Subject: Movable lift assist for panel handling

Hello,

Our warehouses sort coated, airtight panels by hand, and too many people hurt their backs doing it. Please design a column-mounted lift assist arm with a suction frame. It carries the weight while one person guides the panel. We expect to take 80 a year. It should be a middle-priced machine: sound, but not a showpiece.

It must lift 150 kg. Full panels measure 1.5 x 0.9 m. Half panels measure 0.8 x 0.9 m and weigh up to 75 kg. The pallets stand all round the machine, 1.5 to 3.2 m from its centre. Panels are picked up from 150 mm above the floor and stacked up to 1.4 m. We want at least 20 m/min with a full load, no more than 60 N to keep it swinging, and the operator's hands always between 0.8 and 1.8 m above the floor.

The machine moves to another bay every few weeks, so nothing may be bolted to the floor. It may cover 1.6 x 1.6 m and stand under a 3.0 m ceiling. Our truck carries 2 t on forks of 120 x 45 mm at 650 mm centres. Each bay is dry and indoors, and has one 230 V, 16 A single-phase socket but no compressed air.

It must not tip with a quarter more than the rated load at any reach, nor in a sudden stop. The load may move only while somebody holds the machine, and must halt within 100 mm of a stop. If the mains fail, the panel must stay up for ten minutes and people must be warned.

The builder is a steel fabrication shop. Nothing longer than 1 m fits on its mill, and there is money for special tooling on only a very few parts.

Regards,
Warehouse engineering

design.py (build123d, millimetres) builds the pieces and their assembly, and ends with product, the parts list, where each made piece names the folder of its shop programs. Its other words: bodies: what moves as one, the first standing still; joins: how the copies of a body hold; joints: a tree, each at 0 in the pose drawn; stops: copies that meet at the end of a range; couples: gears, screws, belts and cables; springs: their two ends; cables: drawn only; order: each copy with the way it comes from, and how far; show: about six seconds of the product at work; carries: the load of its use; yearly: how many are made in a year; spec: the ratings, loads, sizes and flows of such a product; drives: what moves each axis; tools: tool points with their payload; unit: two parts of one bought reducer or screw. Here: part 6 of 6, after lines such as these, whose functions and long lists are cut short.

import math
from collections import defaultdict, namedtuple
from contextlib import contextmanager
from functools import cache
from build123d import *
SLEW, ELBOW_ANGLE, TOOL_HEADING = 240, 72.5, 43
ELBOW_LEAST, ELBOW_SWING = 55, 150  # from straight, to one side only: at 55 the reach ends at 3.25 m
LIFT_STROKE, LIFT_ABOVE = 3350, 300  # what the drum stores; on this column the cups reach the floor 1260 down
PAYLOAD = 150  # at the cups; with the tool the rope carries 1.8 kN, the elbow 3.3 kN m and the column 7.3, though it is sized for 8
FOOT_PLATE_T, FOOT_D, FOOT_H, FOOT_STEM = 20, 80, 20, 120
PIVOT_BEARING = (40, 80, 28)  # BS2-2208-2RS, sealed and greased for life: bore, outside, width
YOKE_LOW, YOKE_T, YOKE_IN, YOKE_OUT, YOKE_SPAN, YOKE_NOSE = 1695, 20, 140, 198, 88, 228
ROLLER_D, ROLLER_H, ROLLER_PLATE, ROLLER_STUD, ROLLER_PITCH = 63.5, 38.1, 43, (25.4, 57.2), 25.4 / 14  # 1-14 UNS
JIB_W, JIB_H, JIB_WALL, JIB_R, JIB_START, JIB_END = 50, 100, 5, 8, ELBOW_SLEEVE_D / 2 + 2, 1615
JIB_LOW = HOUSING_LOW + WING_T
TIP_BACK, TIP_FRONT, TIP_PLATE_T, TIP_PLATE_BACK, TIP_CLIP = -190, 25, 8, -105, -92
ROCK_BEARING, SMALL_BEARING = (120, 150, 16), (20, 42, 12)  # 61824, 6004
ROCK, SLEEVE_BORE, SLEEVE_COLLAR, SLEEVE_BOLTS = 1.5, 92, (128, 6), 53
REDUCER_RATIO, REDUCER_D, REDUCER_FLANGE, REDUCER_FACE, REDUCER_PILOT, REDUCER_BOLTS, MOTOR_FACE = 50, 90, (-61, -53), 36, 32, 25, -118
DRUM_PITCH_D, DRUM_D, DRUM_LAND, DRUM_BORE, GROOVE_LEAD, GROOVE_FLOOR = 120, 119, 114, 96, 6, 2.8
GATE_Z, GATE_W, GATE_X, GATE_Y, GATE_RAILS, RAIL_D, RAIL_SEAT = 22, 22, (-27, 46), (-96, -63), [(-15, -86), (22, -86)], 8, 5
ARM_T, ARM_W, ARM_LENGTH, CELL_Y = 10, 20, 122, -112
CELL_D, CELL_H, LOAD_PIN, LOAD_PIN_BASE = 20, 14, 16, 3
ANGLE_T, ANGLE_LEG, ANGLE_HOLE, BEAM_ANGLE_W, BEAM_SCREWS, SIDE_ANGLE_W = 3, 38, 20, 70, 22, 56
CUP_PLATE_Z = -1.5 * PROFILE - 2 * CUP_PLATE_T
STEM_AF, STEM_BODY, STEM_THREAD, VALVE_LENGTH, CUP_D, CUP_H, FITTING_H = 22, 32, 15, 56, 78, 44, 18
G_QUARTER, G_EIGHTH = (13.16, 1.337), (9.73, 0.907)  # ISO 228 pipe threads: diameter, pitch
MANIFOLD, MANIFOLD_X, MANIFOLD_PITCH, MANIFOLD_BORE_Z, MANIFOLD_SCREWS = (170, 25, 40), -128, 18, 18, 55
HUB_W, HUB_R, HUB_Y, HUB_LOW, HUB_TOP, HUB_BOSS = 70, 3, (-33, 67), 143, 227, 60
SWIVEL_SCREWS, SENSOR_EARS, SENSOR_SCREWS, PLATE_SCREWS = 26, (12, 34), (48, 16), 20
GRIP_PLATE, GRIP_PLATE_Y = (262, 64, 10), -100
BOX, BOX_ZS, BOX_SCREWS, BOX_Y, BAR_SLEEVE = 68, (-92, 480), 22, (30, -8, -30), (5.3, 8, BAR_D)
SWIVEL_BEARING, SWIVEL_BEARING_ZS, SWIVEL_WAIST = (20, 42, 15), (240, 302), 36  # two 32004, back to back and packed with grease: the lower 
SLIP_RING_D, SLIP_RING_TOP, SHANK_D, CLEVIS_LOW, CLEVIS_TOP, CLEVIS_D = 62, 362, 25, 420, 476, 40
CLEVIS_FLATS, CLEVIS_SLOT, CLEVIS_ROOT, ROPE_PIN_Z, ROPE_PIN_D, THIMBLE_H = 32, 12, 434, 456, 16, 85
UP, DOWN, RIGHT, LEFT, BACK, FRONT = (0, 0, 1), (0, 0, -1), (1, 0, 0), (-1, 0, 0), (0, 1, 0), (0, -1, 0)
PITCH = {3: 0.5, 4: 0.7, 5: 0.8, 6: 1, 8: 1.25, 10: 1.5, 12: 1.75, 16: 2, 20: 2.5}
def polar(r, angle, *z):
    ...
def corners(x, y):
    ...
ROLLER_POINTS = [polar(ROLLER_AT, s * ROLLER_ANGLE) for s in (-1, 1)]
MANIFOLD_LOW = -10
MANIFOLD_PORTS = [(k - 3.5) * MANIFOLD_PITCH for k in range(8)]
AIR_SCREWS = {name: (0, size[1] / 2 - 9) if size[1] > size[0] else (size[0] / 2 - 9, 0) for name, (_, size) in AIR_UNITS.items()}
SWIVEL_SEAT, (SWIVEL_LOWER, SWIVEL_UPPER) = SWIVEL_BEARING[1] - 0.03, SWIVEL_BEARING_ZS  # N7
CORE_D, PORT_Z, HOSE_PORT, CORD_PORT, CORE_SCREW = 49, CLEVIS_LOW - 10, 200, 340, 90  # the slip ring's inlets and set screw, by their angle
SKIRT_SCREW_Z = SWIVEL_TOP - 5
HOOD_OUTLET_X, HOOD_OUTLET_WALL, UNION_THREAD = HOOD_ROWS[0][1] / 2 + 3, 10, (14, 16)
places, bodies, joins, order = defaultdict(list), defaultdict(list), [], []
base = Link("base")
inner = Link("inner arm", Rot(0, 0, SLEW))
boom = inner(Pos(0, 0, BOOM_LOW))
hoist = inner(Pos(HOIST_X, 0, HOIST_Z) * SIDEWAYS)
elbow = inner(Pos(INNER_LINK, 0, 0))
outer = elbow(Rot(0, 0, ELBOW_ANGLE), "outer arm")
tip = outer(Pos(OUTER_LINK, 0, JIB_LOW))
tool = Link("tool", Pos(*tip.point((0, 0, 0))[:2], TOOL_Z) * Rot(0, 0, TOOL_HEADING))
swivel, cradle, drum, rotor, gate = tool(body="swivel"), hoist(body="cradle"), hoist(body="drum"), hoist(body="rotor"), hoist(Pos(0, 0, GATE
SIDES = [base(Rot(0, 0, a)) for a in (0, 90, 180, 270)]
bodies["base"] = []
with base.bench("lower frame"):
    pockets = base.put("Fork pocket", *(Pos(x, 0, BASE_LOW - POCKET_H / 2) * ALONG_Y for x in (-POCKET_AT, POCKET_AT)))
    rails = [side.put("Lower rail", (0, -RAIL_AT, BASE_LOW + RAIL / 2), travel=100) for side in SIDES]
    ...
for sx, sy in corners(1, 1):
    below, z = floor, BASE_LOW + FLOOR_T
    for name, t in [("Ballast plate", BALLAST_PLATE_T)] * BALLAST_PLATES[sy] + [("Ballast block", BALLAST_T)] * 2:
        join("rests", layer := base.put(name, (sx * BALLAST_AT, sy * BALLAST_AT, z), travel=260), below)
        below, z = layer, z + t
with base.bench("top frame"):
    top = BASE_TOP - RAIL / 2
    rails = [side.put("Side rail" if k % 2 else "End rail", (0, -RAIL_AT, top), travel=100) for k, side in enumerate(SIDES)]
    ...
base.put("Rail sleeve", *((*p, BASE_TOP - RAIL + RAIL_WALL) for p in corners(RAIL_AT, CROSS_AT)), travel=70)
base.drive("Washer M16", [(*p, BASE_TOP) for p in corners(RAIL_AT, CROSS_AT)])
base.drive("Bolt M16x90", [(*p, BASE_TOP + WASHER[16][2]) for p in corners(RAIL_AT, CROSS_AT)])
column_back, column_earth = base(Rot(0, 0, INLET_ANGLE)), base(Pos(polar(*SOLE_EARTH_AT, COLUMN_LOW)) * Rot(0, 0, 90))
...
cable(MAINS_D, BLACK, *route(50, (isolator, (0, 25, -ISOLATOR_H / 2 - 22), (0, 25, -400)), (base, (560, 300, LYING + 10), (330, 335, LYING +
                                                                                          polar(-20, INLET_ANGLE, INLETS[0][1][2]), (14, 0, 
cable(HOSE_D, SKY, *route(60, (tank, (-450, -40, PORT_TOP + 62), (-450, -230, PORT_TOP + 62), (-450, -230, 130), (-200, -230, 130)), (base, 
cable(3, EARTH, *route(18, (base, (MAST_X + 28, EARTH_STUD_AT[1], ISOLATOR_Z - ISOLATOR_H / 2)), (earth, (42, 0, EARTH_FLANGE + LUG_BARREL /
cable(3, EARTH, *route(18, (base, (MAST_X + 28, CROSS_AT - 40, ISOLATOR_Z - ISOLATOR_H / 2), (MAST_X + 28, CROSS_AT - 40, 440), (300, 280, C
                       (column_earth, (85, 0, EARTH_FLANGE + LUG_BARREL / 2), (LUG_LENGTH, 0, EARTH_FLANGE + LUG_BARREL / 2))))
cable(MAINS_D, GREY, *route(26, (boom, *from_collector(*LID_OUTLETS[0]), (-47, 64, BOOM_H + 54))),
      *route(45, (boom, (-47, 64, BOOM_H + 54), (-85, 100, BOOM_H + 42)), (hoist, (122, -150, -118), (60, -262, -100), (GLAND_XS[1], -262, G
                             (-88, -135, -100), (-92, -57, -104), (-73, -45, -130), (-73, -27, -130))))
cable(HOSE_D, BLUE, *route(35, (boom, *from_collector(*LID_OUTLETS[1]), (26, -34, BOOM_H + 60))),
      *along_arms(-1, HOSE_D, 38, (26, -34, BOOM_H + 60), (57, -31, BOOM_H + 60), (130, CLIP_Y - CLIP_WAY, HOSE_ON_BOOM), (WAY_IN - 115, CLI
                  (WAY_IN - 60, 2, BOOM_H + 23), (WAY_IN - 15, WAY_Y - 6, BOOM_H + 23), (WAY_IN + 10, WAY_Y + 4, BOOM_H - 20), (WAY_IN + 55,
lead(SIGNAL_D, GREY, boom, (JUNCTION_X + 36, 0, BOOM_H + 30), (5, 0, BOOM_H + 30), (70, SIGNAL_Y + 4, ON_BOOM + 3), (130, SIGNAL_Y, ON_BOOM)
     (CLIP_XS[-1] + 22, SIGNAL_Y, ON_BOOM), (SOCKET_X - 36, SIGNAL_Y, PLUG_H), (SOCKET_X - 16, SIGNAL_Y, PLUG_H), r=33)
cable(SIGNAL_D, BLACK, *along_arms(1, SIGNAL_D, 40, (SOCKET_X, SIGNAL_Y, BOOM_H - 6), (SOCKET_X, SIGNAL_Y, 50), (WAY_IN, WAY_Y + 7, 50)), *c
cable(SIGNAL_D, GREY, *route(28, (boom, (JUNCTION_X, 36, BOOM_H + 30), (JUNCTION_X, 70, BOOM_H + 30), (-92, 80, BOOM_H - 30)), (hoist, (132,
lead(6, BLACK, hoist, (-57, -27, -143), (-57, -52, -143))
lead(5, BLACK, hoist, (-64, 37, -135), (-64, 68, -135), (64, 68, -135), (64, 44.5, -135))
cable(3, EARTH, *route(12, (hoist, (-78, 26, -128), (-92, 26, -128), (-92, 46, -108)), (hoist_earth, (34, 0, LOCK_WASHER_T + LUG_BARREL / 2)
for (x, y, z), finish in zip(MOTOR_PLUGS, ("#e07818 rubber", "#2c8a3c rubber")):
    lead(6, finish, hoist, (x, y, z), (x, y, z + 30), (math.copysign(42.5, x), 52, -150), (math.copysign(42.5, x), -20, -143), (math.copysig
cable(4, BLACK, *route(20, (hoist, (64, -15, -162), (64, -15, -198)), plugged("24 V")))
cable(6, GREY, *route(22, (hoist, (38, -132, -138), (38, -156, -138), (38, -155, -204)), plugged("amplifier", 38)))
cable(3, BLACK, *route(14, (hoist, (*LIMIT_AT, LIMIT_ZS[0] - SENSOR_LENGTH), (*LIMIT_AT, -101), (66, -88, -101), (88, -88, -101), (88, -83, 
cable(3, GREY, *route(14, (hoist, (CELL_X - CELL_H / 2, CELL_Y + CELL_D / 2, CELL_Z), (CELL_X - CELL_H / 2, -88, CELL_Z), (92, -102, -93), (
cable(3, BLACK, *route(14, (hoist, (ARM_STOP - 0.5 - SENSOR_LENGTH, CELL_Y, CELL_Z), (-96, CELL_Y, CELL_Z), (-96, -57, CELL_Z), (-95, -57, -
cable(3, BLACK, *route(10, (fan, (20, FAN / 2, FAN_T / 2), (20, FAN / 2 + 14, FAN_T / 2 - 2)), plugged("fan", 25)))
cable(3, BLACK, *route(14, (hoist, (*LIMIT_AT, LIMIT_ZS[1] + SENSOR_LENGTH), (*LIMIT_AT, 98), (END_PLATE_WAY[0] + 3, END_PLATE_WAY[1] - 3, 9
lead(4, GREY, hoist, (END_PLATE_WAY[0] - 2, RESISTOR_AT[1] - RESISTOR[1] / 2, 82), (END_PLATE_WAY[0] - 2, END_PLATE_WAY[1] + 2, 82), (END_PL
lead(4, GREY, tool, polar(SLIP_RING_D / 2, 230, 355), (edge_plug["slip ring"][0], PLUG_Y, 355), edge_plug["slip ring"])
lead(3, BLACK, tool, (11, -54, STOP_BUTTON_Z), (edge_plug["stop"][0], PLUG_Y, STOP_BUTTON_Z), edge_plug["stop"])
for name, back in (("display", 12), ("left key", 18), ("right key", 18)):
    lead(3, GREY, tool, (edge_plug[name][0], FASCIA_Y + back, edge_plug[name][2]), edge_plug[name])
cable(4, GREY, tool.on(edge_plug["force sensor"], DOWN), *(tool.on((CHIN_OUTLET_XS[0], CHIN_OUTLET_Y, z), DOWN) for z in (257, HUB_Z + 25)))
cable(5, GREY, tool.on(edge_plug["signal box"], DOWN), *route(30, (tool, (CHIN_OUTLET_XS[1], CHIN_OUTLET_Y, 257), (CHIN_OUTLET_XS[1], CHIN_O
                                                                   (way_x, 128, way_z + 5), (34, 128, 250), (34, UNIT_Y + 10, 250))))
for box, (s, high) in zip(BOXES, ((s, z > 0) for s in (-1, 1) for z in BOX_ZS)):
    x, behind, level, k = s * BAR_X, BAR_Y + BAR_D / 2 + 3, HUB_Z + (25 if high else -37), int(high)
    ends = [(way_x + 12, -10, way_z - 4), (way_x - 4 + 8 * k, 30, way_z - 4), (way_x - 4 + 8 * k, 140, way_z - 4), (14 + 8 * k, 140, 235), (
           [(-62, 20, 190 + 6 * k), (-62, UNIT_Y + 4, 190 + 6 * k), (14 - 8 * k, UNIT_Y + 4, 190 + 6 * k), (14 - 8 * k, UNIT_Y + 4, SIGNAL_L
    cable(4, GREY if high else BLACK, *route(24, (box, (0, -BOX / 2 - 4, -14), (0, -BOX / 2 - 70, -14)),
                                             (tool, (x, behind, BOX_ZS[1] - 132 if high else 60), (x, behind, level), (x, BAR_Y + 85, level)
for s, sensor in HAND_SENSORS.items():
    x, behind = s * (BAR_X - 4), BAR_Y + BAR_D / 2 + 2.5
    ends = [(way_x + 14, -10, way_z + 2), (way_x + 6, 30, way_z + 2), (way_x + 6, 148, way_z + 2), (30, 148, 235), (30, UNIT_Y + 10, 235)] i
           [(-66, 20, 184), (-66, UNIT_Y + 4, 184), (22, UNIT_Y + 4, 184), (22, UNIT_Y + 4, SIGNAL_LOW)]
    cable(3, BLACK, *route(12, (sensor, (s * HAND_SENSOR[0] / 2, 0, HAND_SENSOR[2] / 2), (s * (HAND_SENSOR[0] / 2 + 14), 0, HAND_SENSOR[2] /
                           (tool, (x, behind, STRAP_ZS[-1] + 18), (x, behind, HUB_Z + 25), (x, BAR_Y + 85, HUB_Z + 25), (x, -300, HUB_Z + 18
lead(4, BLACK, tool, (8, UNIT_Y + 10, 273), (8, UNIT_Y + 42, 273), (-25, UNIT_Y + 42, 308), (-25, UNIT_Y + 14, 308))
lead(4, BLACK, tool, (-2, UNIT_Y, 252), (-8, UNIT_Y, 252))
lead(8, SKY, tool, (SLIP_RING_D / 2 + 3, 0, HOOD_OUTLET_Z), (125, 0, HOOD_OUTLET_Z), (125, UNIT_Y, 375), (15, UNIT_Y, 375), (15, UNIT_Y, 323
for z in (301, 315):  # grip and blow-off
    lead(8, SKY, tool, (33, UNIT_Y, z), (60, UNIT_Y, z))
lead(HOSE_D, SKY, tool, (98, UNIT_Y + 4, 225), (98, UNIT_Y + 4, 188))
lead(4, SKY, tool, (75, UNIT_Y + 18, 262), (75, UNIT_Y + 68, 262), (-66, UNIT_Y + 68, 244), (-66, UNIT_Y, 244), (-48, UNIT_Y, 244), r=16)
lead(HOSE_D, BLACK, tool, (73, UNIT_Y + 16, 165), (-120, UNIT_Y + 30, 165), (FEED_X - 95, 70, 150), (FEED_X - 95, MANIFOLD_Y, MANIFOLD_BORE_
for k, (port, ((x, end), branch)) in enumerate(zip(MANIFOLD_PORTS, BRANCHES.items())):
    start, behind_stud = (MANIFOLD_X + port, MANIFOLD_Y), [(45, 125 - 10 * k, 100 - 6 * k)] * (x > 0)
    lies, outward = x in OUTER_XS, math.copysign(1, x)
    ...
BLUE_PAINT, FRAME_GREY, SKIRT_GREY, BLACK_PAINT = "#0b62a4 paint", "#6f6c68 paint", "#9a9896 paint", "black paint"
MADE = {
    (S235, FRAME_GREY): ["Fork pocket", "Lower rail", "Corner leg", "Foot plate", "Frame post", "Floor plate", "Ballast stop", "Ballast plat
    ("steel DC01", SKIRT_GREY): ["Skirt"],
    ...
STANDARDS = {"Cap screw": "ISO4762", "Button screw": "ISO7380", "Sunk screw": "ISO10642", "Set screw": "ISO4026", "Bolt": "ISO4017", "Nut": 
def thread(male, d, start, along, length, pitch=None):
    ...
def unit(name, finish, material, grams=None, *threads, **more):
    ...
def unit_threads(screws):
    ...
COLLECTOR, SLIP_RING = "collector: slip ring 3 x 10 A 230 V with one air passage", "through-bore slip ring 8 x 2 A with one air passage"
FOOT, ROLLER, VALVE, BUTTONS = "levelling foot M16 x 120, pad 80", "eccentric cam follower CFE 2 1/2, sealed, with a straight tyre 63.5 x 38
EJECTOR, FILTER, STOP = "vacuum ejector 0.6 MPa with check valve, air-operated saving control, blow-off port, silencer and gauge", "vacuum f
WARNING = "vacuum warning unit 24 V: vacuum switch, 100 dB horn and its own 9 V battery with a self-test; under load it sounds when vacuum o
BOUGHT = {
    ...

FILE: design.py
    "Feed fitting": unit("push-in fitting G1/4 for 10 mm hose", "nickel", "brass", 18, thread(True, G_QUARTER[0], (0, 0, 0), DOWN, 6, G_QUARTER[1])),
    "Port plug": unit("port plug G1/4", "nickel", "brass", 10, thread(True, G_QUARTER[0], (0, 0, 0), DOWN, 7, G_QUARTER[1])),
    "Hose branch": unit("push-in Y connector for 10 mm hose", "dark grey plastic", "PBT-GF30", 18),
    "Cup valve": unit(VALVE, "chrome", "brass", 70, thread(True, G_QUARTER[0], (0, 0, 0), UP, 8, G_QUARTER[1]), thread(False, G_QUARTER[0], (0, 0, -VALVE_LENGTH), UP, 10, G_QUARTER[1])),
    "Valve lever": unit(VALVE, "black plastic", "PA6", 3),
    "Suction cup": unit("bellows suction cup 78 with G1/4 fitting", "#2f9468 rubber", "TPU", 45, thread(True, G_QUARTER[0], (0, 0, 0), UP, 8, G_QUARTER[1])),
    "Spring pin": unit("spring pin ISO 8752 6 x 60", "blackened steel", "spring steel", 8), "Long spring pin": unit("spring pin ISO 8752 6 x 100", "blackened steel", "spring steel", 14),
    "Force sensor": unit("force sensor 500 N, 5 V bridge", BLACK_PAINT, "aluminium", 550, *(thread(False, 6, (*p, HUB_Y[0] - GRIP_PLATE_Y), DOWN, 14) for p in corners(*SENSOR_SCREWS))),
    "Slip ring case": unit(SLIP_RING, BLACK_PAINT, "aluminium", 180, thread(False, 4, (0, SLIP_RING_D / 2, SKIRT_SCREW_Z), FRONT, 5)),
    "Slip ring core": unit(SLIP_RING, BLACK_PAINT, "aluminium", 220, *(thread(False, d, polar(CORE_D / 2, angle, PORT_Z), polar(-1, angle, 0), depth, pitch)
                                                                     for angle, d, pitch, depth in ((HOSE_PORT, *G_EIGHTH, 8), (CORD_PORT, 8, 1, 8), (CORE_SCREW, 4, PITCH[4], 12)))),
    "Hose elbow": unit("push-in swivel elbow G1/8 for 10 mm hose", "nickel", "brass", 25, thread(True, G_EIGHTH[0], (0, 0, 0), DOWN, 6, G_EIGHTH[1])),
    "Cord plug": unit("angled plug M8, 6 poles, keyed, on its screw-in socket", "black plastic", "PA6", 12, thread(True, 8, (0, 0, 0), DOWN, 6, 1)),
    "Key nut": unit("panel nut M12 x 0.75", "nickel", "brass", 3, thread(False, 12, (0, 0, 0), UP, 4, 0.75)), "Stop nut": unit("panel nut M22 x 1.5", "black plastic", "PA6", 2, thread(False, 22, (0, 0, 0), UP, 4, 1.5)),
    "Air outlet": unit("push-in bulkhead union M14 x 1 for 8 mm hose", "nickel", "brass", 28, thread(True, UNION_THREAD[0], (0, 0, 0), DOWN, UNION_THREAD[1], 1)),
    "Outlet nut": unit("panel nut M14 x 1", "nickel", "brass", 5, thread(False, UNION_THREAD[0], (0, 0, 0), UP, 4, 1)),
    "Mains plug": unit("plug IEC 60309, 230 V 16 A", "#c8321e plastic", "PA6", 150),
    "Display": unit("display module 5 V, 36 x 28", "#1c2026 plastic", "PC", 15), "Menu key": unit("panel push button 12 mm, 24 V", "black plastic", "PA6", 5, thread(True, 12, (0, 0, 0), DOWN, 12, 0.75)),
    "Stop button": unit(STOP, "#d8402c plastic", "PA6", 35, thread(True, 22, (0, 0, 0), DOWN, 12, 1.5)), "Stop collar": unit(STOP, "#e8c020 plastic", "PA6", 3),
    "Flange clamp": unit("flange tube clamp 30 with its screw", BLACK_PAINT, "aluminium", 170), "Tee clamp": unit("tee tube clamp 30 of glass-filled polyamide, with its screws", "black plastic", "PA6-GF30", 115),
    "Tube insert": unit("ribbed polyamide tube insert 30 x 2 with a head and a moulded-in M8 nut", "light grey plastic", "PA6", 18, thread(False, 8, (0, 0, 0), DOWN, 24)),
    "Cable strap": unit("hook-and-loop cable strap 12", "black plastic", "fabric", 2, flexible=True),
    "Button box": unit(BUTTONS, "#5a5c5e plastic", "PC", 70, *(thread(False, 5, (s * BOX / 2, y, 0), (-s, 0, 0), 11) for s, y in corners(1, BOX_SCREWS)), thread(False, 16, (0, -BOX / 2, -14), BACK, 9, 1.5)),
    "Button box lid": unit(BUTTONS, "#3c3e40 plastic", "PC", 40), "Red button": unit(BUTTONS, "#b01c14 plastic", "PA6", 25), "Green button": unit(BUTTONS, "#0a7a48 plastic", "PA6", 25),
    "Ejector": unit(EJECTOR, "black plastic", "PA6", 260, *unit_threads(AIR_SCREWS["Ejector"])), "Vacuum gauge": unit(EJECTOR, "white paint", "steel", 70),
    "Air valve": unit("twin solenoid valve 24 V 2 W: bistable for grip, with a set and a reset coil; spring-shut for blow-off, with a third", "aluminium", "aluminium", 140, *unit_threads(AIR_SCREWS["Air valve"])),
    "Vacuum switch": unit(WARNING, "black plastic", "PA6", 70, *unit_threads(AIR_SCREWS["Vacuum switch"])), "Vacuum alarm": unit(WARNING, "black plastic", "PA6", 95),
    "Hand sensor": unit("capacitive touch switch 24 V for an outside electrode, self-adjusting, with a metal foot", "#1560b8 plastic", "ABS", 15),
    "Signal box": unit("signal distribution box 24 V, 10 x M8", "black plastic", "PA6", 90, *unit_threads(AIR_SCREWS["Signal box"])),
    "Vacuum filter": unit(FILTER, "aluminium", "aluminium", 110, *unit_threads(AIR_SCREWS["Vacuum filter"])), "Filter bowl": unit(FILTER, "#a88a28 plastic", "PC", 30),
    "Thimble": unit("thimble and sleeve, swaged on the 4.8 rope by its maker", "zinc steel", "steel", 60),
    "Rope pin": unit("shoulder screw ISO 7379 16 x 35", "blackened steel", "steel", 105, thread(True, 12, (0, 0, -CLEVIS_FLATS - ANGLE_T), DOWN, 18)),
}
pieces = {name: {"folder": name.lower().replace(" ", "_"), "material": material, "finish": finish} for (material, finish), names in MADE.items() for name in names}
pieces |= {name: {"bought": f"{STANDARDS[kind]} M{size}"} for name in places for kind, _, size in [name.rpartition(" M")] if kind in STANDARDS} | BOUGHT
pieces["Button screw M5x10"]["finish"] = "blackened steel"
for size in ("M5x40", "M6x16", "M6x20", "M8x14", "M8x20"):
    pieces[f"Button screw {size}"]["finish"] = "zinc steel"
pieces["Foot plate"]["threads"] = [thread(False, 16, (0, 0, 0), UP, FOOT_PLATE_T)]

ROPE_PER_DEGREE = math.pi * DRUM_PITCH_D / 360
LIFT_RANGE = [-LIFT_ABOVE, LIFT_STROKE - LIFT_ABOVE]
ELBOW_RANGE = [ELBOW_LEAST - ELBOW_ANGLE, ELBOW_SWING - ELBOW_ANGLE]


def hinge(name, on, moves, link, point=(0, 0, 0), **more):
    return {"name": name, "type": "hinge", "on": on, "moves": moves, "at": link.point(point), "axis": link.way(UP), **more}


product = {
    "name": "Column-mounted servo lift assist arm with suction frame",
    "yearly": 80,
    "pieces": pieces,
    "bodies": dict(bodies),
    "joins": joins,
    "joints": [
        hinge("column pivot", "base", "inner arm", boom, (0, 0, PIVOT_BEARING[2] / 2), holds_by=[*pivot_drag, *column_spindle]),
        hinge("elbow", "inner arm", "outer arm", outer, (0, 0, JIB_LOW + JIB_H / 2), range=ELBOW_RANGE, holds_by=[*elbow_drag, *elbow_spindle]),
        {"name": "lift", "type": "cord", "on": "outer arm", "moves": "swivel", "at": tip.point((0, 0, -TIP_PLATE_T - 3)), "axis": list(DOWN), "range": LIFT_RANGE},
        hinge("tool swivel", "swivel", "tool", tool, (0, 0, (SWIVEL_LOWER + SWIVEL_UPPER + SWIVEL_BEARING[2]) / 2)),
        hinge("rocking", "inner arm", "cradle", rear, (0, 0, ROCK_BEARING[2] / 2), range=[-ROCK, 0], holds_by="load"),
        hinge("drum", "cradle", "drum", hoist, range=[v / ROPE_PER_DEGREE for v in LIFT_RANGE]),
        hinge("rotor", "cradle", "rotor", hoist, (0, 0, MOTOR_FACE)),
        {"name": "gate", "type": "slide", "on": "inner arm", "moves": "gate", "at": gate.point((*GATE_RAILS[0], 0)), "axis": hoist.way(UP), "range": GATE_RANGE},
        *(hinge(name, link.body, name, link) for name, link in (("inner sheave", low_sheave), ("elbow sheave", high_sheave), ("tip sheave", tip_sheave))),
        *(hinge(name, "inner arm", name, inner, (*p, YOKE_LOW + YOKE_T + ROLLER_H / 2)) for name, p in zip(("far roller", "near roller"), ROLLER_POINTS)),
    ],
    "stops": [*({"joint": "elbow", "at": angle, "between": [wings[0], *elbow_stop]} for angle in ELBOW_RANGE),
              {"joint": "rocking", "at": -ROCK, "between": [*reaction_arm, *fork]}, {"joint": "rocking", "at": 0, "between": [*reaction_arm, *load_pin]}],
    "couples": [{"follows": "lift", "drive": "drum", "ratio": ROPE_PER_DEGREE, "drum": rope_drum[0]},
                {"follows": "rotor", "drive": "drum", "ratio": REDUCER_RATIO, "between": [*reducer_input, *reducer_output], "unit": True},
                {"follows": "gate", "drive": "drum", "ratio": -GROOVE_LEAD / 360, "between": [*follower, *rope_drum]}],
    "springs": [{"copy": slack_spring[0], "from": ["inner arm", hoist.point((ARM_W / 2 + LOAD_PIN, CELL_Y, CELL_Z))], "to": ["cradle", hoist.point((ARM_W / 2, CELL_Y, CELL_Z))]}],
    # 3.18 N m x 50 x 0.9, of which tool and payload take 115 over the three sheaves; the amplifier limits the peak to the reducer's 160, and the brake slips at the same 160.
    # The rope runs at 23 m/min loaded, at the motor's rated speed, and at 27 empty.
    # The arms and the swivel have no drive: the operator pushes them.
    "drives": [{"joint": "drum", "by": motor, "rated": 143, "peak": 160, "speed": 430, "brake": True}],
    "tools": [{"on": "Gripper beam-1", "at": tool.point((0, 0, CUP_PLATE_Z - STEM_BODY - VALVE_LENGTH - CUP_H)), "payload_kg": PAYLOAD}],

    # Supply: 230 V 16 A at the main switch, which feeds the compressor's socket and, fused at 10 A, the hoist through the column and its collector.
    # Earth: base and column each have their stud and wire; the collector's third ring earths the hoist's casting, and by its bolts the inner arm. Only 24 V goes further.
    # 230 V: mains filter -> servo amplifier (motor cable with the brake's pair, resolver cable, braking resistor) and -> power supply.
    # 24 V 1.5 A: power supply -> logic board J1 -> brake (0.45 A, behind both stop relays), fan, three proximity switches, and 0.5 A down the signal cable for tooling.
    # 5 V 0.2 A: each board's regulator -> its controller, serial link and bridge converter; the load cell is on the logic board, the force sensor on the handle board.
    # Signal cable, six cores: logic board -> junction box -> arms -> coiled cord -> slip ring -> handle board -> display, keys, stop button, and signal box -> four buttons, two hand sensors, air valve, vacuum switch.
    # Stop: one contact of the button breaks the plus of K1's coil, the other the minus of K2's, so no single short bridges both. Either force-guided relay stops the lift in three stages:
    # the amplifier's enable falls, and it ramps to rest in 0.15 s and holds; the brake's coil is cut against a 33 V clamp, and closes within 30 ms; capacitors let the torque go off only after 0.2 to 0.8 s.
    # A mains failure does the same, on the amplifier's own charge. The rated load, lowered at full speed, runs on 60 mm; at rest it does not move.
    # The amplifier's ready contact feeds K2's coil, so a trip, or a controller that falls silent on the link, closes the brake past the controller and its transistor. That transistor is read back at each halt.
    # The relays' break contacts report back, and K1 is armed again only when both have dropped and a key is pressed. The two limit switches also go straight to the amplifier, past the controller.
    # Air, 6 bar: regulator -> column -> collector -> arms -> coiled hose -> slip ring -> air valve -> ejector, by one hose to grip and one to blow off.
    # Vacuum: sixteen cups -> eight branches -> manifold -> filter -> ejector, whose check valve keeps it if air or current fail; without current the valve stays on grip.
    # The ejector then runs only to make up the leak, so the receiver lasts about 20 minutes, and the warning unit sounds on its battery from the moment that the supply fails.
    # Each hand sensor has its own input, must be seen free before the lift is armed, and is taken as faulty if it stays on for a minute with no force on the bars.
    # The controller's program moves the lift only while a hand is on a bar, stops lifting at 115 % of the rated load, frees the lift on the vacuum switch,
    # sounds the alarm and allows only lowering when the vacuum falls, and bars the release until the load cell finds the load set down
    "cables": cables,
    "carries": [{"on": ["Gripper beam-1"], "newtons": round(9.81 * PAYLOAD)}],
    "order": order,  # set screws and the screws of spindles, axles and drive go in with thread locker, pipe threads with sealant
    "show": [{"move": {"drum": 520}, "seconds": 1.4}, {"move": {"drum": -100}, "seconds": 1.4},
             {"move": {"column pivot": 70, "elbow": 45, "tool swivel": 90}, "seconds": 2.4}, {"move": {"drum": 520}, "seconds": 1.4},
             {"move": {"drum": 0, "column pivot": 0, "elbow": 0, "tool swivel": 0}, "seconds": 2.4}],
    "spec": {"grams": 1700000,
             "volts": 230, "watts": 2800,  # hoist and compressor
             # the manifold's share of the path; its 0.8 bar are below the atmosphere
             "flows": [{"of": "air", "bar": 0.8, "bore": 6, "in": tool.point((MANIFOLD_X + MANIFOLD_PORTS[-1], MANIFOLD_Y, MANIFOLD_LOW + MANIFOLD[2] - 8)),
                        "out": tool.point((MANIFOLD_X - MANIFOLD[0] / 2 + 8, MANIFOLD_Y, MANIFOLD_BORE_Z))}]},
}
